**Background**

University laboratories study how people read emotion in a robot's face. Drawings and screens don't answer their questions, so they need a physical tabletop head: brows, eyes and lips that move, on a neck that turns and nods. A small workshop will build it to order, about ten a year, each for a single laboratory that will go on changing the face itself. It is a middle-priced product: cost matters, but less than repeatable expressions.

**Goals**

- Show happiness, sadness, anger, fear and surprise so that an untrained person 2 m away tells them apart. The left and right halves move independently.
- Form any expression within 0.5 s.
- Turn at least 80° to each side and nod at least 10° up and down from level.
- Hold any pose for a session of up to an hour.
- Carry a USB camera with a microphone that faces the viewer.
- Let the laboratory move brows, eyes and mouth up or down in steps of 10 mm or finer, with hand tools.

**Constraints**

- No higher than 500 mm in any pose. What stands on the desk fits 230 x 280 mm, and it must not tip over in any pose.
- Under 3 kg, so that one person carries it between rooms.
- Runs from the laboratory's regulated 6 V, 8 A desk supply and draws about 12 W in normal use.
- Carries the controller board that the laboratories already program: 68.6 x 53.3 mm, powered over USB.
- One switch, within reach and clear of the moving head, stops all motion. When power goes, the head must come to rest without striking the rest of the robot.
- Dry indoor use at room temperature.
- The maker is a sheet-metal, machining and 3D-printing workshop. It pays for no moulds or dies at this volume, and its printers take rigid plastics only.

# The design

**What the face has to do**

Five emotions need brows that rise and slant, eyelids that slope, and a mouth whose corners rise, fall and spread. That makes five movements a side, ten in the face, and two in the neck.

The neck carries the heaviest duty. I estimate the head at 0.6 kg, with its centre 29 mm ahead of the nodding axis and 111 mm above it. Looking 12° down, it asks 5.9 N x (29 cos 12° + 111 sin 12°) = 0.30 N m, and that must last an hour.

**One servo for each movement**

The servos could sit in a box and work the face through rods. Ten movements would then need about twenty rod joints, each with play, and every change of face would mean new rods. I drive each of the ten directly with an 8 g servo of 0.13 N m. Where two movements meet, at the brows and mouth corners, the first servo's horn carries a bent bracket that holds the second. The price is that each output runs in its own small case, with no outer support.

At 430°/s a full 90° swing takes 0.21 s, unloaded. A brow reaches 41 mm outward from its axis, so a slant of 22° moves its tip 15 mm.

**Lips that a small servo can stretch**

In the widest grin each lip end moves about 13 mm outward. A plain loop of 3 mm rubber, 40 Shore A, has lips 9.8 mm deep. It would pull with 2 x 29 mm² x 1.65 MPa x 18 % = 17 N. At a lever of 25 mm that is over 400 N mm, where I allow a face servo 43 lasting, a third of its stall torque.

So fifteen slits cross each lip, from the inner and outer edge in turn, and the lip opens like a concertina. I estimate the pull at 1 N: 24 N mm at a base servo and 29 at a corner servo. Each slit ends in a 2 mm hole against tearing. The loop is laser-cut from sheet, as the printers take no soft material, and is glued to a printed pad at each end.

**Keeping brows and eyes apart**

The brows sweep behind the eyes, where the eye servos would be in their way. I stand those servos forward and cant them by 30°, outer end down. Anywhere in the ranges a brow then clears its eye by 5 mm and the eye's servo and bracket by 3.5 mm, so the software needs no interlock.

**Holding the head up**

No lasting rating is published for hobby servos, so I take a third of stall. The tilt servo then needs at least 0.9 N m. I choose a metal-geared standard servo of 1 N m, which gives 0.33 against 0.30. A counterweight would relieve it: 0.17 N m when level means 170 g at 100 mm behind the axis. It would also add inertia and swing where the leads pass, so I leave it out for now. The thin margin stays open: if the servo can't hold 12° down for an hour, a stronger one or the counterweight must go in before release.

The servo stands in one of two cheeks; the other holds a ball bearing of 6.35 mm bore. There is no brake. Without power the head settles on rubber pads at 14° down or 22° up, just outside the working range of 12° and 20°. The chin plate then stays about 13 mm clear of the front panel and of the two free posts on the deck.

**A pan servo that only turns**

Set straight on the pan servo, the head would lean on the servo's own bearings. Instead an aluminium hub runs in two flanged bearings in one bore, their centres 12.4 mm apart. They take 0.30 N m / 12.4 mm = 24 N each, or 81 N if the tilt servo stalls. The spline is engaged for 3 mm and carries torque only. The hub, 12.68 mm, slides into the 12.7 mm bearings by hand; a ring retains it.

Turning takes little. With the head's mass at 70 mm radius, reaching 350°/s in 0.1 s asks about 0.18 N m of the same 1 N m servo.

**Standing still on the desk**

At rest on the front pads, 14° down, the head's centre is 55 mm from the pan axis. The nearest edge of a 204 x 250 mm base is 92 mm away, so the head can't tip it at any pan angle. Two layers of 18 mm plywood weigh about 1.2 kg. A 10 mm steel plate of that footprint would weigh 4 kg and break the limit alone.

Four corner legs carry the deck, but a perforated 3 mm sheet between them is too soft to hold a neck. Three more legs stand under the neck's own 6 mm base plate and take its leaning straight to the plywood.

**A frame the laboratory can rebuild**

A closed shell would hide the works and fix the face. The head is open: a chin plate, two uprights a side, and 10 x 2 mm aluminium strips that carry the features. The uprights have holes every 5 mm, so an eye or brow moves with two screws and the mouth with four. The brows hang two holes below the top: in the top holes they could only go down, and here they can also go up by 10 mm. After a move, the brow and eye ranges must be checked again.

These holes locate the supports, and they are too close together for the laser's heat in 5 mm ABS. They are drilled 3.1 mm in a jig. That still leaves about 1 mm of play either way at a brow.

**Made ten at a time**

Without moulds, flat and folded pieces come first:

- Deck, chin plate, uprights and neck plates are laser-cut ABS, 3 to 6 mm thick. The neck's cheeks and side plates have tongues, which are screwed into notches.
- Strips and brackets are 5052 aluminium, laser-cut and, where needed, bent at a radius of their thickness. Servo cradles are 0.8 mm steel.
- Hubs and axle are turned from 6061 aluminium, and the bearing mount is milled.
- Pieces shaped in depth are printed: eyes and front panel in PA12, brows, lip pads and foot frames in PLA, braces and controller bands in PETG.

Servos, bearings, standoffs, camera and controller are bought.

**Power, leads and the stop**

All twelve servos at stall draw 2 x 2 + 10 x 0.4 = 8 A, which the supply can give. A rocker switch in the deck's right edge, below the chin plate, cuts them all and leaves the controller running. Each servo header has a resettable fuse. These are too coarse to save a servo alone, so the controller also reads the current of four groups and must be programmed to stop a stalled one. But each laboratory writes its own program, and a servo left stalled can burn fingers or start a fire. The shield must therefore cut a stalled group's 6 V by itself. That need is missed so far: a switch for each group has to be worked out, and the current and delay at which it trips have to be tested.

Leads cross the neck in free loops of about 240 mm between ties, where the whole pan takes 215.

The mouth's two base servos are fixed in the head, so their leads need little slack. Both are cut to the same length before their plugs are fitted, and their loops stay over 50 mm above the deck when the head rests on its front pads. A lead 100 mm longer could brush the deck or front panel when the head turns while looking down.

**Building and servicing it**

Base and legs come first, then the deck with its pan unit, the tilt unit, the head frame and the face. The spline centres the pan servo before its screws are tightened. Each brow, eye and lip pad is screwed to its horn from behind, on the bench, before its servo enters the bracket. Nothing is glued to a horn, so a worn servo can be changed.

**Check against the brief**

- Five emotions told apart at 2 m: to be tested with viewers. Both halves move independently: met.
- Expression in 0.5 s: to be tested under load; 0.21 s for the longest face swing unloaded.
- Repeatable expressions: not shown. How closely brow tips and lip ends return, with the play in the servos' gears, has to be measured before release.
- Turn and nod: met, 90° each way, 12° down and 20° up.
- Holding a pose for an hour: to be tested. The tilt servo has 10 % in hand on an assumed rating.
- Camera facing the viewer: met, with its own microphone; it looks forward and 8° up from the chin plate.
- Features moved in steps: met, 5 mm in height, though the mouth can go down only one step before its bar meets the camera, and the brows can go up only two.
- Height: met, about 445 mm when the head looks up with its brows raised and slanted, and about 455 mm with the brows moved to the top holes.
- Footprint: met, 204 x 250 mm. Tipping: met by 37 mm.
- Mass: met, estimated at 2.1 to 2.3 kg.
- Supply: 6 V met; about 2 A, or 12 W, to be tested.
- The laboratory's controller board: met, 68.6 x 53.3 mm and powered over USB.
- Stop switch: met; even on the rear pads the chin plate stays 61 mm above the deck. Safe rest: met, by about 13 mm.
- Dry indoor use: met; PLA softens first, and only near 55 °C.
- Price: not costed.

Known weak spots:

- The rubber stretches by an estimated 70 % at the slits' ends, so its life needs testing.
- Play in the pan bearings lets the head lean by about 0.13°.
- Servo plugs have no key. A reversed one does no harm, but its servo won't run.
- The robot has some 240 screws and nuts to fit, most of them in its open, adjustable head.

The model that follows still lacks the shield's own cut-out, which holds up its release.

design.py (build123d, millimetres) builds the pieces and their assembly, and ends with product, the parts list, where each made piece names the folder of its shop programs. Its other words: bodies: what moves as one, the first standing still; joins: how the copies of a body hold; joints: a tree, each at 0 in the pose drawn; stops: copies that meet at the end of a range; cables: drawn only; order: each copy with the way it comes from, and how far; show: about six seconds of the product at work; slings: cloth or cord fast to two bodies; yearly: how many are made in a year; spec: the ratings, loads, sizes and flows of such a product; drives: what moves each axis; tools: tool points with their payload; tolerances: datums, sizes and fits that matter, by piece. Part 1 of 3:

FILE: design.py
"""Expressive social robot head: brows, eyes and lips on ten sub-micro servos, on a pan-tilt neck."""
import math
from fractions import Fraction

from build123d import *


SIDES = (-1, 1)  # the viewer's left and right
X, Y, Z = Vector(1, 0, 0), Vector(0, 1, 0), Vector(0, 0, 1)
ON = (Align.CENTER, Align.CENTER, Align.MIN)
UNDER = (Align.CENTER, Align.CENTER, Align.MAX)
UNDERSIDE = Plane.YX

# ---- Fasteners and the hole grid
M3, M3_CLEAR, M3_CORE = 3, 3.4, 2.5
M2_CLEAR, SHEET_SCREW_CLEAR = 2.2, 2.4
FIT_HOLE = 3.1  # drilled in a jig, so that two M3 screws locate what they hold
INCH = 25.4
NO4, NO4_PITCH = 0.112 * INCH, INCH / 40  # 4-40 UNC, the thread of every standoff and of the screws in them
NUT_H = 2.4  # ISO 4032 M3
POST_WASHER = (9, 3.2, 0.8)  # ISO 7093 M3: outside, bore, thickness
GRID, GRID_HOLE, GRID_WEB = 5, 3.2, 1.8  # pitch, hole, least web to an edge
PLATE_T = 3

# ---- Base, foot frames and legs
BASE_W, BASE_L, PLY_T = 204, 250, 18
BASE_TOP = 2 * PLY_T
BASE_PILOT = 3
HOLD_X, HOLD_Y, HOLD_HOLE = 54, 74, 4.6  # the screws that hold the foot frames down
WASHER_D, WASHER_T, WASHER_HOLE = 25, 1.5, 5.3
FOOT_T = 3
FOOT_END_Y, FOOT_END_IN, FOOT_END_OUT = 22, 39, 53
FOOT_ARCH_IN, FOOT_ARCH_OUT = 56, 72
FOOT_WAIST, FOOT_CROTCH = (51.5, 32), (26, 66)
FOOT_ARM_OUT, FOOT_ARM_IN = (83, 92), (68, 102)
CONE_D, CONE_TOP_D, CONE_H = 25, 11, 15.6
STANDOFF_L, STANDOFF_AF, STANDOFF_STUD, STANDOFF_DEPTH = 12.7, 4.75, 4.75, 6.35  # inch standoffs: 1/2 long, 3/16 hexagon and stud, tapped 1/4 deep
STANDOFF_THROUGH, STANDOFF_END_DEPTH = 19, 9.5  # female ones are tapped through up to this length, and longer ones from each end
SOCKET_AF, SOCKET_HEX_H, SOCKET_MOUTH_D = STANDOFF_AF + 0.25, 10, 6.2  # the hexagon holds a leg's lowest standoff only; the next turns freely in the mouth
LEG_STACK, POST_STACK = 4, 5
LEG_X, LEG_Y = 75, 100
NECK_LEGS = [(0, -35), (-20, 25), (20, 25)]  # a tripod under the neck's base plate
INSERT_D, INSERT_L, INSERT_LEAD, INSERT_PILOT, INSERT_PILOT_DEPTH = 5.5, 6, 1.6, 4.2, 8  # flush in the base, one under each leg of the tripod
POST_X, POST_Y = 55, -20  # from the pan axis

# ---- Deck and front panel
DECK_W, DECK_L, DECK_CORNER = 160, 210, 2
DECK_Z = BASE_TOP + LEG_STACK * STANDOFF_L
DECK_TOP = DECK_Z + PLATE_T
DECK_OPENING = (60, 33)  # 13 x 7 holes, for the pan servo
DECK_CABLE_FRONT, DECK_CABLE_REAR, DECK_CABLE_HOLE, CABLE_WINDOW_R = (20, -65), (55, 50), (12, 12), 2  # the supply lead runs under the deck between them
DECK_TIES = [(70, 50), (30, 90)]  # for the pan and supply leads, and for the two USB leads
PANEL_W, PANEL_H, PANEL_Y = 40, 59, -98  # y: the front of its perforated web
PANEL_WEB, PANEL_RIM, PANEL_SIDE, PANEL_END = 2, 5, 2.5, 5
PANEL_COLUMNS, PANEL_ROWS, PANEL_FIRST_ROW, PANEL_VENT = 7, 9, 8.5, 3
PANEL_SCREWS = [(-10, 13.5), (10, 13.5), (0, 23.5)]
PANEL_BOSS_D, PANEL_BOSS_H = 6, 4
PANEL_FOOT_L, PANEL_FOOT_X, PANEL_FOOT_Y = 23, 10, 18
PANEL_REST_Z, PANEL_REST_W, PANEL_REST_H = 53, 24, 2  # a ledge in front of the board's top edge, clear of the socket's pins

# ---- Stop switch: a rocker in the deck's right edge, where a hand reaches it clear of the head
SWITCH_AT = (60, -50)
SWITCH_L, SWITCH_W, SWITCH_RIM, SWITCH_DEPTH, SWITCH_TILT = 31, 25, 2.2, 17, 8
SWITCH_CUT_L, SWITCH_CUT_W, SWITCH_CUT_EXTRA = 28.5, 22, 0.2  # the standard cut-out, and what it is longer in a thick panel
SWITCH_PANEL_MIN, SWITCH_PANEL_MAX = 0.8, 3
SWITCH_TAB_W, SWITCH_TAB_L, SWITCH_TAB_PITCH = 6.3, 9, 10
SWITCH_TABS = [(0, 0), (SWITCH_TAB_PITCH, 0)]

# ---- Standard servo: the ears' underside is z = 0, the output's axis is z, the lead leaves at +x
STD = dict(length=40.4, width=20, ears=54.5, ear_t=2.5, pitch=49.5, across=10, hole=3.4, up=10, down=26.7, axis=10.1, core=1.3,
           boss=13, boss_h=1.6, gear=10, spline=5.9, teeth=25, spline_h=3.8, screw=3, screw_depth=5)
# ---- Sub-micro servo, likewise
MICRO = dict(length=22.8, width=11.6, ears=32.3, ear_t=2, pitch=28, across=0, hole=2.2, up=4, down=15, axis=5.8, core=1.1,
             boss=11.2, boss_h=5, gear=5.6, spline=4.8, teeth=21, spline_h=3, screw=2, screw_depth=4)
LEAD_UP = 4  # the lead leaves this far above the case's bottom
SPLINE_DEPTH, SPLINE_PLAY = 0.3, 0.02
STD_MID, MICRO_MID = (s["axis"] - s["length"] / 2 for s in (STD, MICRO))
STD_SPLINE_TOP = STD["up"] + STD["boss_h"] + STD["spline_h"]
STD_EAR_HOLES = [(STD_MID + i * STD["pitch"] / 2, j * STD["across"] / 2) for i in SIDES for j in SIDES]
MICRO_EAR_HOLES = [MICRO_MID + i * MICRO["pitch"] / 2 for i in SIDES]
HORN_TOP, HORN_T, HORN_HUB, HORN_TIP = 13.2, 2, 7.2, 5
HORN_HOLE_R, HORN_REACH, HORN_PILOT = 8, 8.5, 1.7
HORN_SCREW_D, HORN_SCREW_H = 3.6, 1
FEATURE_T, FEATURE_PILOT, FEATURE_PILOT_DEPTH = 4.6, 1.25, 3.5  # eyes, brows and lip pads take two tapping screws through their horn, from behind
FEATURE_POCKET_D, FEATURE_POCKET_DEPTH = HORN_SCREW_D + 0.4, HORN_SCREW_H + 0.4  # centres them on the head of the horn's own screw

# ---- Neck: pan
PAN_X = 10  # the servo's case is in the middle of the deck, so its shaft is not
POSTS = [(PAN_X + s * POST_X, POST_Y) for s in SIDES]
NECK_T = 6
NECK_BASE_W, NECK_BASE_X, NECK_BASE_FRONT, NECK_BASE_REAR = 76, -1.5, -24, 48
NECK_BASE_LEGS = [(x - PAN_X, y) for x, y in NECK_LEGS]
NECK_BASE_TAB_W = 16  # reaches the front leg, behind the panel
NECK_BASE_SCREWS = [(x, y) for x in (-35, 30) for y in (-20, 20)]
PAN_STANDOFF_L = 15.9
PAN_SERVO_Z = DECK_TOP - PAN_STANDOFF_L - STD["ear_t"]
PAN_BEARING, PAN_BEARING_FLANGE = (12.7, 19.05, 4), (20.6, 0.8)  # FR1212 with 0.013 to 0.02 of radial play: bore, outside, width; one at each end of the mount
MOUNT_W, MOUNT_L, MOUNT_T, MOUNT_R = 23, 38, 6, 4
MOUNT_NOSE_D, MOUNT_NOSE_L, NECK_BASE_BORE = 22, 8.8, 22.2  # the nose hangs through the base plate, with the lower bearing
MOUNT_SCREWS = [(x, y) for x in (-7.5, 7.5) for y in (-15, 15)]
MOUNT_Z = DECK_TOP + NECK_T
PRESS, LEAD_IN, BEARING_EDGE = 0.02, 0.3, 0.25
PAN_SEAT_D = PAN_BEARING[1] - PRESS / 2  # M7
HUB_FLANGE_D, HUB_FLANGE_T = 25, 4.5
HUB_SHANK_D = 12.68  # slides in both inner rings, as its load turns with it: the lower bearing finds its own height, and both keep their play
HUB_SHOULDER_D, HUB_SHOULDER_H = 14.6, 0.7  # stands on the upper bearing's inner ring, and carries the head
CLIP_D, CLIP_T, CLIP_GAP, CLIP_GROOVE_D, CLIP_GROOVE_W = 15.2, 0.9, 10, 11.4, 1  # crescent ring 5103-50, for a 1/2 inch shaft
HUB_END_PLAY, HUB_ENGAGED, HUB_FLOAT = 0.3, 3, 0.8  # play over the ring; the length of spline in the pan hub, which carries torque only, and the room over it
HUB_PCD, SPIGOT_D, SPIGOT_H, SPIGOT_PLAY = 18, 10, 2.5, 0.1
HUB_SOCKET, HUB_FLOOR, HUB_COUNTERBORE = 3.5, 3.5, 6.5
HUB_RELIEF_D, HUB_RELIEF_W = 6.2, 0.8  # a groove at the socket's floor, where the broach's chips break off
HUB_MOUTH_D, HUB_MOUTH_ANGLE = 6.3, 120  # the spline's lead-in
HUB_Z = PAN_SERVO_Z + STD_SPLINE_TOP - HUB_ENGAGED
PAN_BEARING_LOW, PAN_BEARING_HIGH = MOUNT_Z - MOUNT_NOSE_L - PAN_BEARING_FLANGE[1], MOUNT_Z + MOUNT_T + PAN_BEARING_FLANGE[1]  # their outer faces
HUB_SHANK_L = PAN_BEARING_HIGH - HUB_Z
CLIP_Z = PAN_BEARING_LOW - HUB_END_PLAY - CLIP_T - HUB_Z  # from the hub's end
HUB_SCREWS = [(HUB_PCD / 2 * x, HUB_PCD / 2 * y) for x, y in ((1, 0), (0, 1), (-1, 0), (0, -1))]
H_PLATE_Z = PAN_BEARING_HIGH + HUB_SHOULDER_H + HUB_FLANGE_T

# ---- Neck: tilt
TILT_Z, HEAD_TILT = 152, 4  # the head looks down by this angle
TILT_DOWN, TILT_UP = 12, 20  # the working range, from level
STOP_DOWN, STOP_UP = TILT_DOWN + 2, TILT_UP + 2  # without power the head rests here, on rubber pads
STOP_REACH, STOP_TIP_R = 27, 1.5
PAD_D, PAD_FACE_D, PAD_T, PAD_Y = 8, 6.7, 3, 22
CHEEK_TIE_L, CHEEK_TIE_AT = 31.75, (16.5, -17)  # the standoff between the cheeks
CHEEK_R, CHEEK_LEFT = 22, -16.5  # left: the left cheek's inner face
CHEEK_RIGHT = CHEEK_LEFT + CHEEK_TIE_L
CHEEK_DROP = TILT_Z - H_PLATE_Z - NECK_T
TONGUE_W, TONGUE_PLAY, TONGUE_PAST, TONGUE_SCREW_Y = 24, 0.2, 1.5, 7
EDGE_THREAD, EDGE_DRILL = 7, 8.5
TILT_SERVO_X = CHEEK_RIGHT - STD["ear_t"]
WINDOW_PLAY = 0.5
TILT_BEARING, TILT_BEARING_FLANGE = (6.35, 12.7, 4.8), (13.9, 1.1)  # FR188
TILT_SEAT_D = TILT_BEARING[1] - 3 * PRESS  # 0.5 % of strain in the ABS; flange and spacers keep the bearing captive
SIDE_X, SIDE_R, TOP_PLATE_Z = 34, 24, 30  # x: the side plates' inner faces
TILT_HORN_X = TILT_SERVO_X + STD_SPLINE_TOP - HUB_SOCKET
TILT_HORN_NOSE_D, TILT_HORN_T = 10, 6.5
AXLE_D, AXLE_L, AXLE_THREAD = 6.33, 15, 8
SPACER_D, SPACER_BORE, SPACER_L, NYLON_SPACER_D, NYLON_SPACER_L = 11.5, 6.5, 6.7, 9.5, 3.2  # 0.5 of end play; the turned spacer can be faced shorter to suit
CHIN_SCREWS = [(x, y) for x in (-20, 20) for y in (-15, 15)]

# ---- Head frame, measured from the middle of the tilt axis
CHIN_Z = TOP_PLATE_Z + NECK_T
CHIN_TOP = CHIN_Z + PLATE_T
CHIN_FRONT, CHIN_REAR = -119, 91
CHIN_CORNERS = [(38, -116), (61, -106), (71, -93), (80, -70), (80, 44), (57, 78), (28, CHIN_REAR)]
CHIN_WINDOW_AT, CHIN_WINDOW = (0, 45), (30, 20)  # straight behind the neck, so that no pan brings the leads over a post
CHIN_TIE_X, CHIN_TIE_Y = 10, 65  # under the plate: the USB leads on the left, the pan and supply leads on the right
UPRIGHT_X, UPRIGHT_YS, UPRIGHT_W, UPRIGHT_T, UPRIGHT_TOP = 30.5, (0, 20), 10, 5, 240  # x: the inner faces; top: leaves two holes above the brows' supports
UPRIGHT_OUT = UPRIGHT_X + UPRIGHT_T
BRACE_W, BRACE_H, BRACE_L, BRACE_RIB, BRACE_GUSSET = 14, 26, 24.5, 1.6, 5
BRACE_FOOT_XS, BRACE_ZS = (45, 55), (50, 60)
UPRIGHT_HOLES = [(0, z - CHIN_TOP) for z in range(BRACE_ZS[0], UPRIGHT_TOP, GRID)]  # from its foot
STRIP_W, STRIP_T, STRIP_PITCH, STRIP_HOLE, STRIP_CORNER = 10, 2, 10, 3.2, 1.5
BEND_ROOM = 4 * STRIP_T + STRIP_HOLE / 2  # from a corner to the nearest hole
STRIP_REAR = UPRIGHT_YS[1] + STRIP_PITCH / 2
CRADLE_T, CRADLE_GAP = 0.8, 7  # its bends have a radius of its thickness
CRADLE_TAB_W, CRADLE_TAB_HOLE, CRADLE_TAB_X, CRADLE_TAB_Z = 9.4, 2.6, 7.5, 13
CRADLE_LEAD_ROOM, CRADLE_PLAY = 1.4, 0.2  # along the servo, so that its lead slides past, and before and behind it
CRADLE_WAIST, CRADLE_RELIEF = (-4, 1), 1  # the sides' edges, clear of the lead and of the ears' nuts
FORK_W, FORK_L, FORK_CORNER = 32.4, 11.7, 1  # folded from the cradle's back, under the servo's ears
CRADLE_W = MICRO["length"] + CRADLE_LEAD_ROOM + 2 * CRADLE_T
FORK_ROOT = CRADLE_T + NUT_H  # level with the cradle's two nuts
CRADLE_BACK = FORK_ROOT + CRADLE_PLAY + MICRO["width"] / 2
CRADLE_D = CRADLE_BACK + MICRO["width"] / 2 + CRADLE_PLAY + CRADLE_T

# ---- Stack and eye brackets
BRACKET_T, BRACKET_RISE, BRACKET_FRONT, BRACKET_SHIFT = 1, 10.2, 6.5, 11  # the second servo's axis and ears, from the horn
BRACKET_H, BRACKET_BACK, BRACKET_TAPER, BRACKET_BORE = 19, 12, 6, 4.4
BRACKET_EAR_H, BRACKET_EARS = 15, 33
BRACKET_TAB_GAP, BRACKET_TAB_W, BRACKET_TAB_HOLE, BRACKET_TAB_Z = 1.5, 7, 3, 12
EYE_BRACKET_L, EYE_BRACKET_HOLES = 22, (7, 17)

# ---- Mouth
MOUTH_Z, MOUTH_Y, MOUTH_CRADLE_X = 85, -67, 80.5
MOUTH_X = MOUTH_CRADLE_X - MICRO_MID
MOUTH_BAR_Y = MOUTH_Y + CRADLE_BACK  # the front of the tie and the extenders
MOUTH_TIE_HALF, MOUTH_SEAM, MOUTH_SUPPORT_END = 49, 0.4, 65
MOUTH_TIE_X, MOUTH_EXTENDER_XS = 45, (53, 61)
LIP_AXIS_X = MOUTH_X - BRACKET_SHIFT
LIPS_T = 3
LIPS_H, LIPS_SEAM = 20.3, (72, 11.5)  # the loop's outer edge: in the middle, and where it meets a pad
LIPS_OPEN_H, LIPS_CORNER, LIPS_CORNER_DEPTH = 10.5, (69.5, 0.8), 0.6  # its inner edge, likewise
LIP_SLITS, LIP_SLIT_PITCH, LIP_SLIT_W, LIP_WEB = 15, 4.5, 0.8, 2.5
LIP_SLIT_EYE = 2  # each slit ends in a round hole, so that the rubber doesn't tear there
LIP_PAD_EDGE = [LIPS_SEAM, (84, 10.7), (97, 8), (105, 3.8), (108, 0)]
LIP_LEDGE_L, LIP_LEDGE_T = 10, FEATURE_T - LIPS_T

# ---- Eyes
EYE_X, EYE_Z, EYE_BACK = 47, 205.5, -97
EYE_W, EYE_H, EYE_WALL = 55.5, 59, 1.4
EYE_DEPTH, LID_DEPTH, LID_EDGE, LID_FADE = 21, 24, 3, (24, 13)
EYE_BOSS_D, EYE_TUBE_D, EYE_STALK = 21, 8.5, 1  # the boss for the horn, and how far it stands behind the rim
EYE_CANT = 30  # the servo's outer end hangs down by this angle, out of the brow's sweep
EYE_EARS_Y = EYE_BACK + EYE_STALK + HORN_TOP
EYE_SUPPORT_Z, EYE_SUPPORT_Y = 205, -35
CANT_SIN, CANT_COS = math.sin(math.radians(EYE_CANT)), math.cos(math.radians(EYE_CANT))
EYE_MOUNT_UP = (EYE_SUPPORT_Z - EYE_Z - MICRO_MID * CANT_SIN) / CANT_COS  # where the extension crosses the support: over the middle of the servo,
EYE_MOUNT_X = EYE_X - MICRO_MID * CANT_COS + EYE_MOUNT_UP * CANT_SIN  # and across the head

# ---- Brows
BROW_SUPPORT_Z, BROW_Y, BROW_EARS_X = 225, -60, 23
BROW_CRADLE_Z = BROW_SUPPORT_Z + GRID / 2
BROW_LIFT_Z = BROW_CRADLE_Z - MICRO_MID
BROW_CRADLE_X = BROW_EARS_X - STRIP_W / 2
BROW_L, BROW_H, BROW_OFFSET, BROW_SLANT = 70, 13, 6, 2

# ---- Controller (Arduino Uno outline, holes and sockets) and shield; u runs along the board from its USB end
BOARD_L, BOARD_W, BOARD_T = 68.6, 53.3, 1.6
BOARD_HOLES, BOARD_HOLE = [(14, 2.5), (15.3, 50.8), (66.1, 7.6), (66.1, 35.5)], 3.2
PIN_PITCH, PIN, PIN_OUT, PIN_TAIL, PIN_HOLE, SOCKET_H = 2.54, 0.64, 6, 3, 1, 8.5
BOARD_ROWS = {"digital low": (45.72, 50.8, 8), "digital high": (18.8, 50.8, 10), "power": (27.94, 2.54, 8), "analog": (50.8, 2.54, 6)}
USB_V, USB_W, USB_H, USB_L, USB_PROUD = 38.1, 12, 10.8, 16, 6.3
BOARD_Z = 109
BAND_ZS, BAND_H, BAND_T, BAND_BOSS_D, BAND_BOSS_H = (125, 175), 10, 8, 5.2, 4
BAND_WINDOW_XS, BAND_WINDOW, BAND_WINDOW_DEPTH = (-16, -6, 4), (4, 3), 2  # in the upper band's front
BAND_BLOCK_X, BAND_BLOCK_W, BAND_BLOCK_DROP, BAND_SEAM = 21, 19, 3, 0.8  # the deeper block at its right end
BAND_PILOT, BAND_PILOT_DEPTH, BOARD_PILOT, BOARD_PILOT_DEPTH = 2.5, 9.5, 1.9, 5.6
BOARD_Y = UPRIGHT_YS[0] + BAND_T / 2 + BAND_BOSS_H
SHIELD_UP = BOARD_T + SOCKET_H + PIN_PITCH
SERVO_HEADERS = [(21 + 3.81 * k, BOARD_W / 2) for k in range(12)]
SHIELD_TERMINAL = (6, 22)
PLUG_L = 14
POWER_W, POWER_LOW, POWER_HIGH, POWER_SOCKET_Y = 34, 4, 56, 48  # the power board, in heights over the deck
POWER_TERMINAL, SWITCH_TERMINAL = (-11, 23.5), (-11, 34.7)
TERMINAL_PITCH, TERMINAL_HOLE, TERMINAL_D, TERMINAL_H, TERMINAL_WIRE_Z, TERMINAL_PIN = 5, 1.3, 7.6, 10, 3.6, 3.8

# ---- Webcam
CAM_Y, CAM_Z, CAM_AIM = -58, 59, 8
CAM_W, CAM_WAIST_R, CAM_END_R = 75, 12.7, 10.6
CAM_WALL, CAM_SEAM_X, CAM_SEAM_R, CAM_MIC_X = 1.5, 17.5, 14, -26
CAM_RING_D, CAM_RING_FRONT, CAM_RING_BACK, CAM_GLASS_D, CAM_BARREL_D = 28.5, 18, 13, 19, 27
CAM_FOOT_W, CAM_FOOT_L, CAM_FOOT_T, CAM_STEM = 36, 24, 3, (12, 18)
CAM_SCREW_YS, CAM_PILOT, CAM_PILOT_DEPTH = (-60, -50), 2.3, 7  # the builder drills the bought foot for two tapping screws

# ---- Leads
SERVO_CORE_D, NECK_CORE_D, POWER_CORE_D, USB_LEAD_D = MICRO["core"], STD["core"], 2.2, 3.2
TIE_W, TIE_T, TIE_HEAD = 2.5, 1, (5, 3.6, 4.7)  # cable tie 2.5 x 100: strap and head
TIE_SPAN = 2 * GRID - TIE_T  # inside a tie that runs through two holes of the grid
SIDE_TIE_Z, RISER_TIE_Z = 125, 75  # on the rear uprights


# ======== Shapes that several pieces share

def grid_holes(outline):
    """The places of the 5 mm grid that leave a full web to every edge of a plate with straight edges."""
    box = outline.bounding_box()
    spots = [complex(i * GRID, j * GRID) for j in range(int(box.min.Y / GRID), int(box.max.Y / GRID) + 1)
             for i in range(int(box.min.X / GRID), int(box.max.X / GRID) + 1)]
    lines = [[complex(p.X, p.Y) for p in (e @ 0, e @ 1 - e @ 0)] for e in outline.edges()]

    def gap(p):
        return min(abs(p - a - d * min(max(((p - a) / d).real, 0), 1)) for a, d in lines)

    def inside(p):
        return sum((a.imag > p.imag) != ((a + d).imag > p.imag) and p.real < a.real + d.real * (p - a).imag / d.imag for a, d in lines) % 2

    return [(p.real, p.imag) for p in spots if gap(p) >= GRID_HOLE / 2 + GRID_WEB and inside(p)]


def perforated(outline, islands=()):
    """A plate's face with the grid of holes in it. The eight holes round each of the islands are left out."""
    holes = [Wire.make_circle(GRID_HOLE / 2, Plane((*p, 0))) for p in grid_holes(outline) if not any(0 < math.dist(p, i) < 2 * GRID for i in islands)]
    return Face(outline.outer_wire(), [*outline.inner_wires(), *holes])


def spline_points(servo, play=0.0):
    tip, count = servo["spline"] / 2 + play, 2 * servo["teeth"]
    return [((tip - SPLINE_DEPTH * (k % 2)) * math.cos(2 * math.pi * k / count),
             (tip - SPLINE_DEPTH * (k % 2)) * math.sin(2 * math.pi * k / count)) for k in range(count)]


def angle(leg, flange, y0, y1, t):
    """Sheet with one square bend along y, at a radius of its thickness: the leg lies on z = 0 toward -x, the flange's outer face is x = 0."""
    with BuildPart() as bent:
        with BuildSketch(Plane.XZ.offset(-y1)) as section:
            Polygon((-leg, 0), (0, 0), (0, flange), (-t, flange), (-t, t), (-leg, t), align=None)
            fillet(section.vertices().sort_by_distance((0, 0, 0))[0], 2 * t)
            fillet(section.vertices().sort_by_distance((-t, t, 0))[0], t)
        extrude(amount=y1 - y0)
    return bent.part


def bent_strip(leg, flange, leg_holes, flange_holes, fit_holes=()):
    """Perforated strip with one bend; the holes are measured from the corner's outside."""
    with BuildPart() as strip:
        add(angle(leg, flange, -STRIP_W / 2, STRIP_W / 2, STRIP_T))
        fillet(strip.edges().filter_by(Axis.Z).group_by(Axis.X)[0] + strip.edges().filter_by(Axis.X).group_by(Axis.Z)[-1], STRIP_CORNER)
        for d in leg_holes:
            with Locations((-d, 0, STRIP_T)):
                Hole((FIT_HOLE if d in fit_holes else STRIP_HOLE) / 2, STRIP_T)
        for d in flange_holes:
            with Locations(Plane.YZ), Locations((0, d)):
                Hole(STRIP_HOLE / 2, STRIP_T)
    return strip.part


def with_crosspiece(bent, height, size, holes):
    """A bent strip whose flange widens at this height, for two screws that clock what it carries."""
    with BuildPart() as strip:
        add(bent)
        with BuildSketch(Plane.YZ):
            with Locations((0, height)):
                RectangleRounded(*size, STRIP_CORNER)
        extrude(amount=-STRIP_T)
        with Locations(Plane.YZ), Locations(*[(across, height + along) for across, along in holes]):
            Hole(STRIP_HOLE / 2, STRIP_T)
    return strip.part


def strip_holes(first):
    """A row of holes from this far off a corner toward it."""
    return [first - k * STRIP_PITCH for k in range(int((first - BEND_ROOM) / STRIP_PITCH) + 1)]


def support(front, flange, flange_holes):
    """A strip that runs forward along both uprights to y = front, and turns aside there."""
    return bent_strip(STRIP_REAR - front, flange, strip_holes(UPRIGHT_YS[1] - front), flange_holes, [y - front for y in UPRIGHT_YS])


def flat_strip(x0, x1, holes):
    with BuildPart() as strip:
        with BuildSketch():
            with Locations(((x0 + x1) / 2, 0)):
                RectangleRounded(x1 - x0, STRIP_W, STRIP_CORNER / 3)
            with Locations(*[(x, 0) for x in holes]):
                Circle(STRIP_HOLE / 2, mode=Mode.SUBTRACT)
        extrude(amount=STRIP_T)
    return strip.part


def horn_holes(*turns):
    """Where a horn's two holes lie when its arms are turned by each of these angles from y."""
    return [tuple(Vector(0, s * HORN_HOLE_R).rotate(Axis.Z, turn))[:2] for turn in turns for s in SIDES]


def horn_fixing(*turns):
    """What is cut out of a feature whose back lies on a horn at z = 0: a pocket for the centre screw, and pilots for the screws through the arms."""
    with BuildPart() as cut:
        Cylinder(FEATURE_POCKET_D / 2, FEATURE_POCKET_DEPTH, align=ON)
        with Locations(*horn_holes(*turns)):
            Cylinder(FEATURE_PILOT / 2, FEATURE_PILOT_DEPTH, align=ON)
    return cut.part


# ======== Base, deck and panel

def make_base_layer():
    with BuildPart() as layer:
        Box(BASE_W, BASE_L, PLY_T, align=ON)
        with Locations((0, 0, PLY_T)), GridLocations(2 * HOLD_X, 2 * HOLD_Y, 2, 2):
            Hole(BASE_PILOT / 2)
        with Locations(*[(x, y, PLY_T) for x, y in NECK_LEGS]):
            Hole(INSERT_PILOT / 2, INSERT_PILOT_DEPTH)
    return layer.part


def make_foot_frame():
    def both(x, y):
        return (-x, -y), (x, -y)

    with BuildPart() as frame:
        with BuildSketch():
            with BuildLine():
                inner, crotch = both(FOOT_END_IN, FOOT_END_Y), both(*FOOT_CROTCH)
                ThreePointArc(inner[0], (0, -FOOT_ARCH_IN), inner[1])
                ThreePointArc(crotch[0], (0, -FOOT_ARCH_OUT), crotch[1])
                for k in (0, 1):
                    Polyline(inner[k], *[both(*p)[k] for p in ((FOOT_END_OUT, FOOT_END_Y), FOOT_WAIST, FOOT_ARM_OUT, FOOT_ARM_IN)], crotch[k])
            make_face()
            with Locations(*both(HOLD_X, HOLD_Y)):
                Circle(HOLD_HOLE / 2, mode=Mode.SUBTRACT)
        extrude(amount=FOOT_T, dir=Z)
        with Locations(*both(LEG_X, LEG_Y)):
            Cylinder(CONE_D / 2, FOOT_T, align=ON)
            with Locations((0, 0, FOOT_T)):
                Cone(CONE_D / 2, CONE_TOP_D / 2, CONE_H - FOOT_T, align=ON)
        with BuildSketch():
            with Locations(*both(LEG_X, LEG_Y)):
                RegularPolygon(SOCKET_AF / 2, 6, major_radius=False)
        extrude(amount=SOCKET_HEX_H, mode=Mode.SUBTRACT)
        with Locations(*[(x, y, SOCKET_HEX_H) for x, y in both(LEG_X, LEG_Y)]):
            Cylinder(SOCKET_MOUTH_D / 2, CONE_H, align=ON, mode=Mode.SUBTRACT)
            Cone(SOCKET_MOUTH_D / 2 - 1, SOCKET_MOUTH_D / 2, 1, align=UNDER, mode=Mode.SUBTRACT)
    return frame.part


def make_deck():
    with BuildSketch() as outline:
        RectangleRounded(DECK_W, DECK_L, DECK_CORNER)
        Rectangle(*DECK_OPENING, mode=Mode.SUBTRACT)
        with Locations(DECK_CABLE_FRONT, DECK_CABLE_REAR):
            RectangleRounded(*DECK_CABLE_HOLE, CABLE_WINDOW_R, mode=Mode.SUBTRACT)
        with Locations(SWITCH_AT):
            Rectangle(SWITCH_CUT_W, SWITCH_CUT_L + SWITCH_CUT_EXTRA, mode=Mode.SUBTRACT)
    with BuildPart() as deck:
        extrude(perforated(outline.face(), POSTS), amount=PLATE_T, dir=Z, clean=False)  # solid round the posts' feet
    return deck.part


def make_front_panel():
    """Stands on z = 0; the front of its web is y = 0."""
    face = Plane.XZ  # its normal points forward
    with BuildPart() as panel:
        with BuildSketch(face.offset(-PANEL_WEB)):
            Rectangle(PANEL_W, PANEL_H, align=(Align.CENTER, Align.MIN))
        extrude(amount=PANEL_WEB + PANEL_RIM)
        chamfer(panel.edges().group_by(Axis.Z)[-1], 0.6)
        with BuildSketch(face):
            with Locations((0, PANEL_H / 2)):
                RectangleRounded(PANEL_W - 2 * PANEL_SIDE, PANEL_H - 2 * PANEL_END, 1)
        extrude(amount=PANEL_RIM, mode=Mode.SUBTRACT)
        with BuildSketch(face.offset(-PANEL_WEB)):
            with Locations(*PANEL_SCREWS):
                Circle(PANEL_BOSS_D / 2)
            with Locations((0, PANEL_REST_Z + PANEL_REST_H / 2)):
                Rectangle(PANEL_REST_W, PANEL_REST_H)
        extrude(amount=-PANEL_BOSS_H)
        with BuildSketch(face):
            with Locations((0, PANEL_FIRST_ROW + (PANEL_ROWS - 1) * GRID / 2)), GridLocations(GRID, GRID, PANEL_COLUMNS, PANEL_ROWS):
                Rectangle(PANEL_VENT, PANEL_VENT)
            with Locations(*PANEL_SCREWS):
                Rectangle(PANEL_VENT, PANEL_VENT, mode=Mode.SUBTRACT)
                Circle(GRID_HOLE / 2)
        extrude(amount=-PANEL_WEB - PANEL_BOSS_H, mode=Mode.SUBTRACT)
        with BuildSketch():
            Rectangle(PANEL_W, PANEL_FOOT_L, align=(Align.CENTER, Align.MIN))
            with Locations(*[(s * PANEL_FOOT_X, PANEL_FOOT_Y) for s in SIDES]):
                Circle(M3_CLEAR / 2, mode=Mode.SUBTRACT)
        extrude(amount=PLATE_T)
        with BuildSketch(*[Plane.YZ.offset(s * (PANEL_W - PANEL_WEB) / 2) for s in SIDES]):  # gussets
            Polygon((PANEL_WEB, PLATE_T), (PANEL_FOOT_L, PLATE_T), (PANEL_WEB, PANEL_FOOT_L), align=None)
        extrude(amount=PANEL_WEB / 2, both=True)
    return panel.part


# ======== Neck

def make_neck_base():
    with BuildPart() as plate:
        with BuildSketch() as outline:
            with Locations((NECK_BASE_X, NECK_BASE_FRONT)):
                Rectangle(NECK_BASE_W, NECK_BASE_REAR - NECK_BASE_FRONT, align=(Align.CENTER, Align.MIN))
            with Locations(NECK_BASE_LEGS[0]):
                Rectangle(NECK_BASE_TAB_W, 2 * NECK_BASE_TAB_W, align=(Align.CENTER, Align.MIN))
                Rectangle(NECK_BASE_TAB_W, NECK_BASE_TAB_W)
            fillet(outline.vertices(), 2)
            Circle(NECK_BASE_BORE / 2, mode=Mode.SUBTRACT)
        extrude(amount=NECK_T)
        with Locations(*STD_EAR_HOLES, *NECK_BASE_SCREWS, *NECK_BASE_LEGS):
            Hole(M3_CLEAR / 2)
        with Locations(*MOUNT_SCREWS):
            Hole(M3 / 2)
    return plate.part


def make_bearing_mount():
    """One bore takes both bearings, each as far as its flange. They bear the head's leaning between them: 24 N on each when it looks down, 81 N at the tilt servo's stall."""
    with BuildPart() as mount:
        with BuildSketch():
            RectangleRounded(MOUNT_W, MOUNT_L, MOUNT_R)
        extrude(amount=MOUNT_T)
        Cylinder(MOUNT_NOSE_D / 2, MOUNT_NOSE_L, align=UNDER)
        Hole(PAN_SEAT_D / 2)
        chamfer(mount.edges().filter_by(GeomType.CIRCLE).filter_by(lambda e: abs(e.radius - PAN_SEAT_D / 2) < 0.01), LEAD_IN)
        with Locations(*MOUNT_SCREWS):
            Hole(M3_CLEAR / 2)
    return mount.part


def hub_profile(shank_d, shank_l, flange_t, shoulder_h=0):
    """Radius and height along a hub's outside, from its spline end to its spigot."""
    under = shank_l + shoulder_h
    r, flange, spigot, top = shank_d / 2, HUB_FLANGE_D / 2, (SPIGOT_D - SPIGOT_PLAY) / 2, under + flange_t
    shoulder = [(HUB_SHOULDER_D / 2, shank_l), (HUB_SHOULDER_D / 2, under)] if shoulder_h else []
    return [(r - LEAD_IN, 0), (r, LEAD_IN), (r, shank_l), *shoulder, (flange - LEAD_IN, under), (flange, under + LEAD_IN), (flange, top - LEAD_IN),
            (flange - LEAD_IN, top), (spigot, top), (spigot, top + SPIGOT_H - LEAD_IN), (spigot - LEAD_IN, top + SPIGOT_H)]


PAN_HUB = hub_profile(HUB_SHANK_D, HUB_SHANK_L, HUB_FLANGE_T, HUB_SHOULDER_H)
TILT_HORN = hub_profile(TILT_HORN_NOSE_D, SIDE_X - TILT_HORN_T - TILT_HORN_X, TILT_HORN_T)
HUB_MOUTH_DEPTH = HUB_MOUTH_D / 2 / math.tan(math.radians(HUB_MOUTH_ANGLE / 2))


def servo_hub(profile, socket):
    """A turned hub for the standard servo's 25-tooth spline of 5.9 mm, with four tapped holes in its flange."""
    top = profile[-1][1]
    with BuildPart() as hub:
        with BuildSketch(Plane.XZ):
            Polygon((0, 0), *profile, (0, top), align=None)
        revolve(axis=Axis.Z)
        with BuildSketch():
            Polygon(*spline_points(STD, SPLINE_PLAY), align=None)
        extrude(amount=socket, mode=Mode.SUBTRACT)
        with Locations((0, 0, socket)):
            Cylinder(HUB_RELIEF_D / 2, HUB_RELIEF_W, align=UNDER, mode=Mode.SUBTRACT)
        Cone(HUB_MOUTH_D / 2, 0, HUB_MOUTH_DEPTH, align=ON, mode=Mode.SUBTRACT)
        with Locations(*HUB_SCREWS):
            Hole(M3 / 2)
    return hub.part


def make_pan_hub():
    with BuildPart() as hub:
        add(servo_hub(PAN_HUB, HUB_ENGAGED + HUB_FLOAT))
        with BuildSketch(Plane.XY.offset(CLIP_Z)):
            Circle(CLIP_D / 2)
            Circle(CLIP_GROOVE_D / 2, mode=Mode.SUBTRACT)
        extrude(amount=CLIP_GROOVE_W, mode=Mode.SUBTRACT)
    return hub.part


def make_tilt_horn():
    top = TILT_HORN[-1][1]
    with BuildPart() as horn:
        add(servo_hub(TILT_HORN, HUB_SOCKET))
        with Locations((0, 0, top)):
            CounterBoreHole(M3_CLEAR / 2, HUB_COUNTERBORE / 2, top - HUB_SOCKET - HUB_FLOOR)
    return horn.part


def notched_plate(left, right, depth):
    """An H-shaped plate: a notch at each side takes a tongue, which two screws hold. left, right: the notches' floors."""
    with BuildPart() as plate:
        with BuildSketch():
            with Locations(((left + right) / 2, 0)):
                RectangleRounded(right - left + 2 * NECK_T, depth, 1)
            with Locations((left - NECK_T, 0), (right + NECK_T, 0)):
                Rectangle(2 * NECK_T, TONGUE_W + TONGUE_PLAY, mode=Mode.SUBTRACT)
        extrude(amount=NECK_T)
        with Locations(*[Plane((x, j * TONGUE_SCREW_Y, NECK_T / 2), z_dir=X * s) for x, s in zip((left, right), SIDES) for j in SIDES]):
            Hole(M3 / 2, EDGE_THREAD)
            Hole(M3_CORE / 2, EDGE_DRILL)
    return plate.part


def make_h_plate():
    with BuildPart() as plate:
        add(notched_plate(CHEEK_LEFT, CHEEK_RIGHT, 2 * CHEEK_R))
        with Locations(UNDERSIDE):
            CounterSinkHole(SPIGOT_D / 2, SPIGOT_D / 2 + LEAD_IN, counter_sink_angle=90)
        with Locations(*HUB_SCREWS):
            Hole(M3_CLEAR / 2)
    return plate.part


def make_top_plate():
    with BuildPart() as plate:
        add(notched_plate(-SIDE_X, SIDE_X, 2 * STOP_REACH))
        with Locations(*CHIN_SCREWS):
            Hole(M3 / 2)
    return plate.part


def tongued_plate(radius, shoulder, tongue):
    """Round about the tilt axis, with its shoulders at y = -shoulder and a tongue beyond them."""
    with BuildPart() as plate:
        with BuildSketch():
            Circle(radius)
            Rectangle(2 * radius, shoulder, align=(Align.CENTER, Align.MAX))
            Rectangle(TONGUE_W, shoulder + tongue, align=(Align.CENTER, Align.MAX))
        extrude(amount=NECK_T)
        with Locations(*[(j * TONGUE_SCREW_Y, -shoulder - NECK_T / 2) for j in SIDES]):
            Hole(M3_CLEAR / 2)
    return plate.part


def cheek_blank():
    """Its top is a roof: the pads under the top plate land flat on the front slope or on the rear one."""
    rest = TOP_PLATE_Z - PAD_T
    front, rear = Vector(-STOP_REACH, rest).rotate(Axis.Z, STOP_DOWN), Vector(STOP_REACH, rest).rotate(Axis.Z, -STOP_UP)
    ridge = Vector(0, rest / math.cos(math.radians(STOP_DOWN + STOP_UP) / 2)).rotate(Axis.Z, (STOP_DOWN - STOP_UP) / 2)
    with BuildPart() as cheek:
        add(tongued_plate(CHEEK_R, CHEEK_DROP, NECK_T + TONGUE_PAST))
        with BuildSketch() as roof:
            Polygon((-CHEEK_R, 0), (CHEEK_R, 0), rear, ridge, front, align=None)
            fillet(roof.vertices().sort_by(Axis.Y)[2:], STOP_TIP_R)
        extrude(amount=NECK_T)
    return cheek.part


def make_servo_cheek():
    with BuildPart() as cheek:
        add(cheek_blank())
        with Locations((0, STD_MID)):
            Box(STD["width"] + WINDOW_PLAY, STD["length"] + WINDOW_PLAY, 2 * NECK_T, mode=Mode.SUBTRACT)
        with Locations(*[(y, x) for x, y in STD_EAR_HOLES]):
            Hole(M3 / 2)
        with Locations(CHEEK_TIE_AT):
            Hole(M3_CLEAR / 2)
    return cheek.part


def make_bearing_cheek():
    with BuildPart() as cheek:
        add(cheek_blank())
        with Locations(UNDERSIDE):
            CounterSinkHole(TILT_SEAT_D / 2, TILT_SEAT_D / 2 + LEAD_IN, counter_sink_angle=90)
        with Locations(CHEEK_TIE_AT):
            Hole(M3_CLEAR / 2)
    return cheek.part


def make_horn_side_plate():
    with BuildPart() as plate:
        add(tongued_plate(SIDE_R, TOP_PLATE_Z, NECK_T - TONGUE_PLAY))
        with Locations(UNDERSIDE):
            CounterSinkHole(SPIGOT_D / 2, SPIGOT_D / 2 + LEAD_IN, counter_sink_angle=90)
        with Locations(*HUB_SCREWS):
            Hole(M3_CLEAR / 2)
    return plate.part


def make_axle_side_plate():
    with BuildPart() as plate:
        add(tongued_plate(SIDE_R, TOP_PLATE_Z, NECK_T - TONGUE_PLAY))
        Hole(M3_CLEAR / 2)
    return plate.part


def make_stub_axle():
    with BuildPart() as axle:
        Cylinder(AXLE_D / 2, AXLE_L, align=ON)
        chamfer(axle.edges().filter_by(GeomType.CIRCLE), LEAD_IN)
        Cylinder(M3_CORE / 2, AXLE_L, align=ON, mode=Mode.SUBTRACT)
        Cylinder(M3 / 2, AXLE_THREAD, align=ON, mode=Mode.SUBTRACT)
    return axle.part


def ring(outside, bore, length):
    with BuildPart() as part:
        Cylinder(outside / 2, length, align=ON)
        Hole(bore / 2)
    return part.part


def make_axle_spacer():
    return ring(SPACER_D, SPACER_BORE, SPACER_L)


# ======== Head frame

def make_chin_plate():
    with BuildSketch() as outline:
        Polygon((0, CHIN_FRONT), *CHIN_CORNERS, *[(-x, y) for x, y in reversed(CHIN_CORNERS)], align=None)
        with Locations(CHIN_WINDOW_AT):
            RectangleRounded(*CHIN_WINDOW, CABLE_WINDOW_R, mode=Mode.SUBTRACT)
    with BuildPart() as plate:
        extrude(perforated(outline.face()), amount=PLATE_T, dir=Z, clean=False)
    return plate.part


def make_angle_brace():
    """Its back, where the upright lies, is x = 0."""
    with BuildPart() as brace:
        with BuildSketch(Plane.XZ):
            Polygon((0, 0), (BRACE_L, 0), (BRACE_L, PLATE_T), (PLATE_T + BRACE_GUSSET, PLATE_T), (PLATE_T, PLATE_T + 2 * BRACE_GUSSET), (PLATE_T, BRACE_H), (0, BRACE_H), align=None)
        extrude(amount=BRACE_W / 2, both=True)
        with Locations((PLATE_T, 0, PLATE_T)):
            Box(BRACE_L, BRACE_W - 2 * BRACE_RIB, BRACE_H, align=(Align.MIN, Align.CENTER, Align.MIN), mode=Mode.SUBTRACT)
        with Locations(*[(x - UPRIGHT_OUT, 0) for x in BRACE_FOOT_XS]):
            Hole(M3_CLEAR / 2)
        with Locations(Plane.YZ), Locations(*[(0, z - CHIN_TOP) for z in BRACE_ZS]):
            Hole(M3_CLEAR / 2)
    return brace.part


def make_upright():
    """Lies along y from its foot."""
    with BuildPart() as upright:
        with BuildSketch() as outline:
            Rectangle(UPRIGHT_W, UPRIGHT_TOP - CHIN_TOP, align=(Align.CENTER, Align.MIN))
            fillet(outline.vertices().group_by(Axis.Y)[-1], 4)
        extrude(amount=UPRIGHT_T)
        with Locations(*UPRIGHT_HOLES):
            Hole(FIT_HOLE / 2)
    return upright.part


def make_mouth_support():
    return support(MOUTH_BAR_Y + STRIP_T, MOUTH_SUPPORT_END - UPRIGHT_OUT, [x - UPRIGHT_OUT for x in (MOUTH_TIE_X, *MOUTH_EXTENDER_XS)])


def make_mouth_tie():
    return flat_strip(MOUTH_SEAM - MOUTH_TIE_HALF, MOUTH_TIE_HALF - MOUTH_SEAM, range(-MOUTH_TIE_X, MOUTH_TIE_X + 1, STRIP_PITCH))


def make_mouth_extender():
    return flat_strip(MOUTH_TIE_HALF, MOUTH_CRADLE_X + STRIP_PITCH, [*MOUTH_EXTENDER_XS, *[MOUTH_CRADLE_X + s * STRIP_PITCH / 2 for s in SIDES]])


def make_eye_support():
    """Of its four holes, the pair that falls outward takes the extension, on either side of the head."""
    cross, across, along = EYE_MOUNT_X - UPRIGHT_OUT, STRIP_PITCH * CANT_SIN, STRIP_PITCH * CANT_COS
    return with_crosspiece(support(EYE_SUPPORT_Y, cross, []), cross, (across + STRIP_W, along + STRIP_W), [(i * across / 2, j * along / 2) for i in SIDES for j in SIDES])


def make_eye_extension():
    first, rise = EYE_SUPPORT_Y - EYE_EARS_Y - EYE_BRACKET_HOLES[0], STRIP_T + BRACKET_RISE + EYE_MOUNT_UP
    return with_crosspiece(bent_strip(first + 3.5, rise, strip_holes(first), []), rise, (STRIP_PITCH + STRIP_W, STRIP_W), [(s * STRIP_PITCH / 2, 0) for s in SIDES])


def make_brow_support():
    """The cradle takes the top hole of the four and the third, on either side of the head."""
    cross = UPRIGHT_X - BROW_CRADLE_X
    strip = support(BROW_Y + CRADLE_BACK, UPRIGHT_X - MOUTH_SEAM, [cross + STRIP_PITCH + 1.5])
    return with_crosspiece(strip, cross, (3 * GRID + STRIP_W, STRIP_W), [((k - 1.5) * GRID, 0) for k in range(4)])

def make_servo_cradle():
    """Its back lies on z = 0 and its tabs fold over the servo's front. The servo slides in along -y, until its ears lie on the fork and are screwed to it."""
    low, high = CRADLE_WAIST
    top = Plane.XZ.offset(-STRIP_W / 2)
    with BuildPart() as fork:
        with Locations((0, STRIP_W / 2)):
            add(angle(STRIP_W / 2 - high - CRADLE_RELIEF, FORK_L, -FORK_W / 2, FORK_W / 2, CRADLE_T), rotation=(0, 0, 90))
        with BuildSketch(top):
            with Locations((0, FORK_ROOT)):
                Rectangle(CRADLE_W - 2 * CRADLE_T, FORK_L, align=(Align.CENTER, Align.MIN))
            with Locations((0, CRADLE_BACK)), GridLocations(MICRO["pitch"], 0, 2, 1):
                Circle(M2_CLEAR / 2)
        extrude(amount=CRADLE_T, mode=Mode.SUBTRACT)
        fillet(fork.edges().filter_by(Axis.Y).group_by(Axis.Z)[-1], FORK_CORNER)
    with BuildPart() as cradle:
        with BuildSketch(Plane.XZ):
            with Locations((0, CRADLE_D / 2)):
                RectangleRounded(CRADLE_W, CRADLE_D, 2 * CRADLE_T)
                RectangleRounded(CRADLE_W - 2 * CRADLE_T, CRADLE_D - 2 * CRADLE_T, CRADLE_T, mode=Mode.SUBTRACT)
            with Locations((0, CRADLE_D)):
                Rectangle(CRADLE_GAP, 4 * CRADLE_T, mode=Mode.SUBTRACT)
        extrude(amount=CRADLE_TAB_W / 2, both=True)
        with BuildSketch():
            with Locations((0, low - STRIP_W / 2), (0, high + STRIP_W / 2)):
                Rectangle(FORK_W, STRIP_W)
        extrude(amount=CRADLE_TAB_Z, mode=Mode.SUBTRACT)
        with Locations((0, high)):
            Box(CRADLE_W - 5 * CRADLE_T, CRADLE_RELIEF, CRADLE_T, align=(Align.CENTER, Align.MIN, Align.MIN))
        add(fork.part)
        with Locations(*[(s * STRIP_PITCH / 2, 0, CRADLE_T) for s in SIDES]):
            Hole(STRIP_HOLE / 2, CRADLE_T)
        with Locations(*[(s * CRADLE_TAB_X, 0, CRADLE_D) for s in SIDES]):
            Hole(CRADLE_TAB_HOLE / 2, CRADLE_T)
    return cradle.part


def servo_fork(middle):
    """What is cut out of a bracket's flange for a micro servo whose case is centred at y = middle."""
    with BuildSketch() as cut:
        with Locations((middle, BRACKET_RISE - (MICRO["width"] + WINDOW_PLAY) / 2)):
            Rectangle(MICRO["length"] + WINDOW_PLAY, BRACKET_H, align=(Align.CENTER, Align.MIN))
        with Locations(*[(middle + s * MICRO["pitch"] / 2, BRACKET_RISE) for s in SIDES]):
            Circle(M2_CLEAR / 2)
    return cut.sketch


def make_eye_bracket():
    with BuildPart() as bracket:
        add(angle(EYE_BRACKET_L, BRACKET_EAR_H, -BRACKET_EARS / 2, BRACKET_EARS / 2, BRACKET_T))
        chamfer(bracket.edges().filter_by(Axis.Z).group_by(Axis.X)[0], STRIP_W)
        with BuildSketch(Plane.YZ):
            add(servo_fork(0))
        extrude(amount=-BRACKET_T, mode=Mode.SUBTRACT)
        with Locations(*[(-d, 0, BRACKET_T) for d in EYE_BRACKET_HOLES]):
            Hole(STRIP_HOLE / 2, BRACKET_T)
    return bracket.part


def make_left_stack_bracket():
    """Its leg lies on the first servo's horn, whose axis is at x = -BRACKET_FRONT; its flange has two ears and a spare tab."""
    middle = BRACKET_SHIFT + MICRO_MID
    low, high = middle - BRACKET_EARS / 2, middle + BRACKET_EARS / 2
    end = high + BRACKET_TAB_GAP + BRACKET_TAB_W
    root = BRACKET_RISE - (MICRO["width"] + WINDOW_PLAY) / 2
    with BuildPart() as bracket:
        add(angle(BRACKET_BACK, BRACKET_H, low, end, BRACKET_T))
        with BuildSketch():
            Polygon((-BRACKET_BACK, -low), (-BRACKET_TAPER, end), (-BRACKET_BACK, end), align=None)
            with Locations((-BRACKET_FRONT, 0)):
                Circle(BRACKET_BORE / 2)
                with Locations(*[(0, s * HORN_HOLE_R) for s in SIDES]):
                    Circle(SHEET_SCREW_CLEAR / 2)
        extrude(amount=BRACKET_T, dir=Z, mode=Mode.SUBTRACT)
        with BuildSketch(Plane.YZ):
            add(servo_fork(middle))
            with Locations((low, BRACKET_EAR_H)):
                Rectangle(BRACKET_EARS, BRACKET_H, align=Align.MIN)
            with Locations((high, root)):
                Rectangle(BRACKET_TAB_GAP, BRACKET_H, align=Align.MIN)
            with Locations((end - BRACKET_TAB_W / 2, BRACKET_TAB_Z)):
                Circle(BRACKET_TAB_HOLE / 2)
        extrude(amount=-BRACKET_T, mode=Mode.SUBTRACT)
        fillet(bracket.edges().filter_by(Axis.X).group_by(Axis.Z)[-1], STRIP_CORNER)
    return bracket.part


def make_right_stack_bracket():
    with BuildPart() as bracket:
        add(make_left_stack_bracket())
        mirror(about=Plane.XZ, mode=Mode.REPLACE)
    return bracket.part


def board_band(z, holes):
    """A bar between the front uprights, with bosses for the controller. It lies on its front; y is up."""
    spots = [(BOARD_W / 2 - v, BOARD_Z + u - z) for u, v in holes]
    with BuildPart() as band:
        Box(2 * UPRIGHT_X, BAND_H, BAND_T, align=ON)
        with Locations(*spots):
            Cylinder(BAND_BOSS_D / 2, BAND_T + BAND_BOSS_H, align=ON)
        with Locations(*[(x, y, BAND_T + BAND_BOSS_H) for x, y in spots]):
            Hole(BOARD_PILOT / 2, BOARD_PILOT_DEPTH)
        with Locations(*[Plane((s * UPRIGHT_X, 0, BAND_T / 2), z_dir=X * s) for s in SIDES]):
            Hole(BAND_PILOT / 2, BAND_PILOT_DEPTH)
    return band.part


def make_lower_band():
    return board_band(BAND_ZS[0], BOARD_HOLES[:2])


def make_upper_band():
    with BuildPart() as band:
        add(board_band(BAND_ZS[1], BOARD_HOLES[2:]))
        with Locations((-BAND_BLOCK_X, -BAND_H / 2)):
            Box(BAND_BLOCK_W, 2 * BAND_BLOCK_DROP, BAND_T, align=ON)
        with BuildSketch():
            with Locations(*[(-x, 0) for x in BAND_WINDOW_XS]):
                Rectangle(*BAND_WINDOW)
        extrude(amount=BAND_WINDOW_DEPTH, mode=Mode.SUBTRACT)
        with Locations((BAND_BLOCK_W / 2 - BAND_BLOCK_X, 0)):
            Box(BAND_SEAM, 2 * BAND_H, BAND_SEAM, align=(Align.MIN, Align.CENTER, Align.MIN), mode=Mode.SUBTRACT)
    return band.part


# ======== Face: each feature has its back on z = 0 or just behind it and looks along +z, with y up

def dome(radius, fade, depth):
    """A dome that rises square from its rim, through the point fade, to its crown."""
    with BuildPart() as body:
        with BuildSketch(Plane.XZ):
            with BuildLine():
                flank = TangentArc((radius, 0), fade, tangent=(0, 1))
                Spline(fade, (0, depth), tangents=[flank % 1, (-1, 0)])
                Polyline((0, depth), (0, 0), (radius, 0))
            make_face()
        revolve(axis=Axis.Z)
    return body.part.rotate(Axis.Z, -90)


def make_eye():
    radius, (fade_r, fade_z) = EYE_H / 2, LID_FADE
    edge = Plane.XZ.offset(-LID_EDGE)
    with BuildPart() as eye:
        add(split(dome(radius, LID_FADE, EYE_DEPTH), edge, Keep.TOP, mode=Mode.PRIVATE))
        add(split(dome(radius, LID_FADE, LID_DEPTH), edge, Keep.BOTTOM, mode=Mode.PRIVATE))
        add(dome(radius - EYE_WALL, (fade_r - EYE_WALL * 0.75, fade_z - EYE_WALL * 0.7), EYE_DEPTH - EYE_WALL), mode=Mode.SUBTRACT)
        scale(by=(EYE_W / EYE_H, 1, 1), about=(0, 0, 0))
        back = Plane.XY.offset(-EYE_STALK)
        with BuildSketch(back):  # a tube from the boss to the crown
            Circle(EYE_TUBE_D / 2)
        extrude(amount=EYE_STALK + EYE_DEPTH - EYE_WALL / 2)
        with Locations(back):
            Cylinder(EYE_BOSS_D / 2, FEATURE_T, align=ON)
            Cylinder(FEATURE_POCKET_D / 2, EYE_STALK + EYE_DEPTH - 3 * EYE_WALL, align=ON, mode=Mode.SUBTRACT)
            add(horn_fixing(-EYE_CANT, EYE_CANT), mode=Mode.SUBTRACT)  # a pair of pilots for the left eye, and one for the right
    return eye.part


def make_brow():
    """Its origin is on the slant axis."""
    with BuildPart() as brow:
        with Locations((BROW_OFFSET, 0)):
            Box(BROW_L, BROW_H, FEATURE_T, align=ON)
        chamfer(brow.edges().group_by(Axis.Z)[-1], LEAD_IN)
        add(horn_fixing(90), mode=Mode.SUBTRACT)
    return brow.part


def lips_outline():
    (seam_x, seam_y), (corner_x, corner_y) = LIPS_SEAM, LIPS_CORNER
    with BuildSketch() as outline:
        with BuildLine():
            for s in SIDES:
                ThreePointArc((-seam_x, s * seam_y), (0, s * LIPS_H), (seam_x, s * seam_y))
                Line((s * seam_x, -seam_y), (s * seam_x, seam_y))
        make_face()
        with BuildLine():
            for s in SIDES:
                ThreePointArc((-corner_x, s * corner_y), (0, s * LIPS_OPEN_H), (corner_x, s * corner_y))
                ThreePointArc((s * corner_x, -corner_y), (s * (corner_x + LIPS_CORNER_DEPTH), 0), (s * corner_x, corner_y))
        make_face(mode=Mode.SUBTRACT)
    return outline.sketch


def arch(crown, end, x):
    """The height at x of an arc that runs from (0, crown) down to the point end."""
    radius = (end[0] ** 2 + (crown - end[1]) ** 2) / (2 * (crown - end[1]))
    return crown - radius + math.sqrt(radius ** 2 - x ** 2)


def make_lips():  # cut from rubber sheet of 40 Shore A, as the shop prints no elastomer
    """Slits from the inner and the outer edge in turn let each lip open like a concertina. The widest grin, with the ends spread by 30 degrees and turned by 45,
    takes 1 N: 24 N mm at a base servo and 29 at a corner servo, of 43 lasting. It stretches the rubber at the slits' ends by 70 %."""
    with BuildPart() as lips:
        with BuildSketch():
            add(lips_outline())
            for k in range(LIP_SLITS):
                x = (k - LIP_SLITS // 2) * LIP_SLIT_PITCH
                edge, outward = (arch(LIPS_OPEN_H, LIPS_CORNER, x), 1) if k % 2 else (arch(LIPS_H, LIPS_SEAM, x), -1)
                root = edge + outward * (LIP_WEB + LIP_SLIT_EYE / 2)
                with Locations(*[(x, s * root) for s in SIDES]):
                    Circle(LIP_SLIT_EYE / 2, mode=Mode.SUBTRACT)
                with Locations(*[(x, s * (root + outward * LIPS_OPEN_H / 2)) for s in SIDES]):
                    Rectangle(LIP_SLIT_W, LIPS_OPEN_H, mode=Mode.SUBTRACT)
        extrude(amount=LIPS_T, dir=Z)
    return lips.part


def make_lip_pad():
    """The stiff end of the lips, drawn on the right. The loop is glued on its ledge, and the horn is screwed to its back."""
    back = Plane.XY.offset(-LIP_LEDGE_T)
    with BuildPart() as pad:
        with BuildSketch(back):
            with BuildLine():
                edge = Spline(*LIP_PAD_EDGE, *[(x, -y) for x, y in LIP_PAD_EDGE[-2::-1]])
                Line(edge @ 1, edge @ 0)
            make_face()
        extrude(amount=LIP_LEDGE_T + LIPS_T, dir=Z)
        chamfer(pad.edges().group_by(Axis.Z)[-1], LEAD_IN)
        with BuildSketch(back):
            add(lips_outline())
            with Locations((LIPS_SEAM[0], 0)):
                Rectangle(LIP_LEDGE_L, 2 * LIPS_H, align=(Align.MAX, Align.CENTER), mode=Mode.INTERSECT)
        extrude(amount=LIP_LEDGE_T, dir=Z)
        with Locations((LIP_AXIS_X, 0, -LIP_LEDGE_T)):
            add(horn_fixing(0), mode=Mode.SUBTRACT)
    return pad.part


# ======== Circuit boards

def row_pins(u, v, count):
    return [(u + k * PIN_PITCH, v) for k in range(count)]


def make_servo_shield():
    with BuildPart() as board:
        with BuildSketch():
            RectangleRounded(BOARD_L, BOARD_W, 1, align=Align.MIN)
            with Locations(*[p for row in BOARD_ROWS.values() for p in row_pins(*row)], *[(u, v + k * PIN_PITCH) for u, v in SERVO_HEADERS for k in (-1, 0, 1)]):
                Circle(PIN_HOLE / 2, mode=Mode.SUBTRACT)
            with Locations(SHIELD_TERMINAL), GridLocations(0, TERMINAL_PITCH, 1, 2):
                Circle(TERMINAL_HOLE / 2, mode=Mode.SUBTRACT)
        extrude(amount=BOARD_T)
    return board.part


def make_power_board():
    with BuildPart() as board:
        with BuildSketch():
            with Locations((0, (POWER_LOW + POWER_HIGH) / 2)):
                RectangleRounded(POWER_W, POWER_HIGH - POWER_LOW, 1)
            with Locations(*PANEL_SCREWS):
                Circle(BOARD_HOLE / 2, mode=Mode.SUBTRACT)
            with Locations(POWER_TERMINAL, SWITCH_TERMINAL), GridLocations(0, TERMINAL_PITCH, 1, 2):
                Circle(TERMINAL_HOLE / 2, mode=Mode.SUBTRACT)
        extrude(amount=BOARD_T)
    return board.part


# ======== Bought parts

PAN_HEADS = {1.6: (3, 1.3), 2: (4, 1.6), 2.2: (4.2, 1.8), NO4: (5.5, 2), 2.9: (5.5, 2.4), 3: (5.6, 2.4), 4.2: (8, 3.5)}  # ISO 7045, ASME B18.6.3 and tapping screws: across, high
NUTS = {2: (4, 1.6, 2.2), 3: (5.5, NUT_H, 4)}  # across flats; height to ISO 4032, and with the nylon insert of ISO 10511
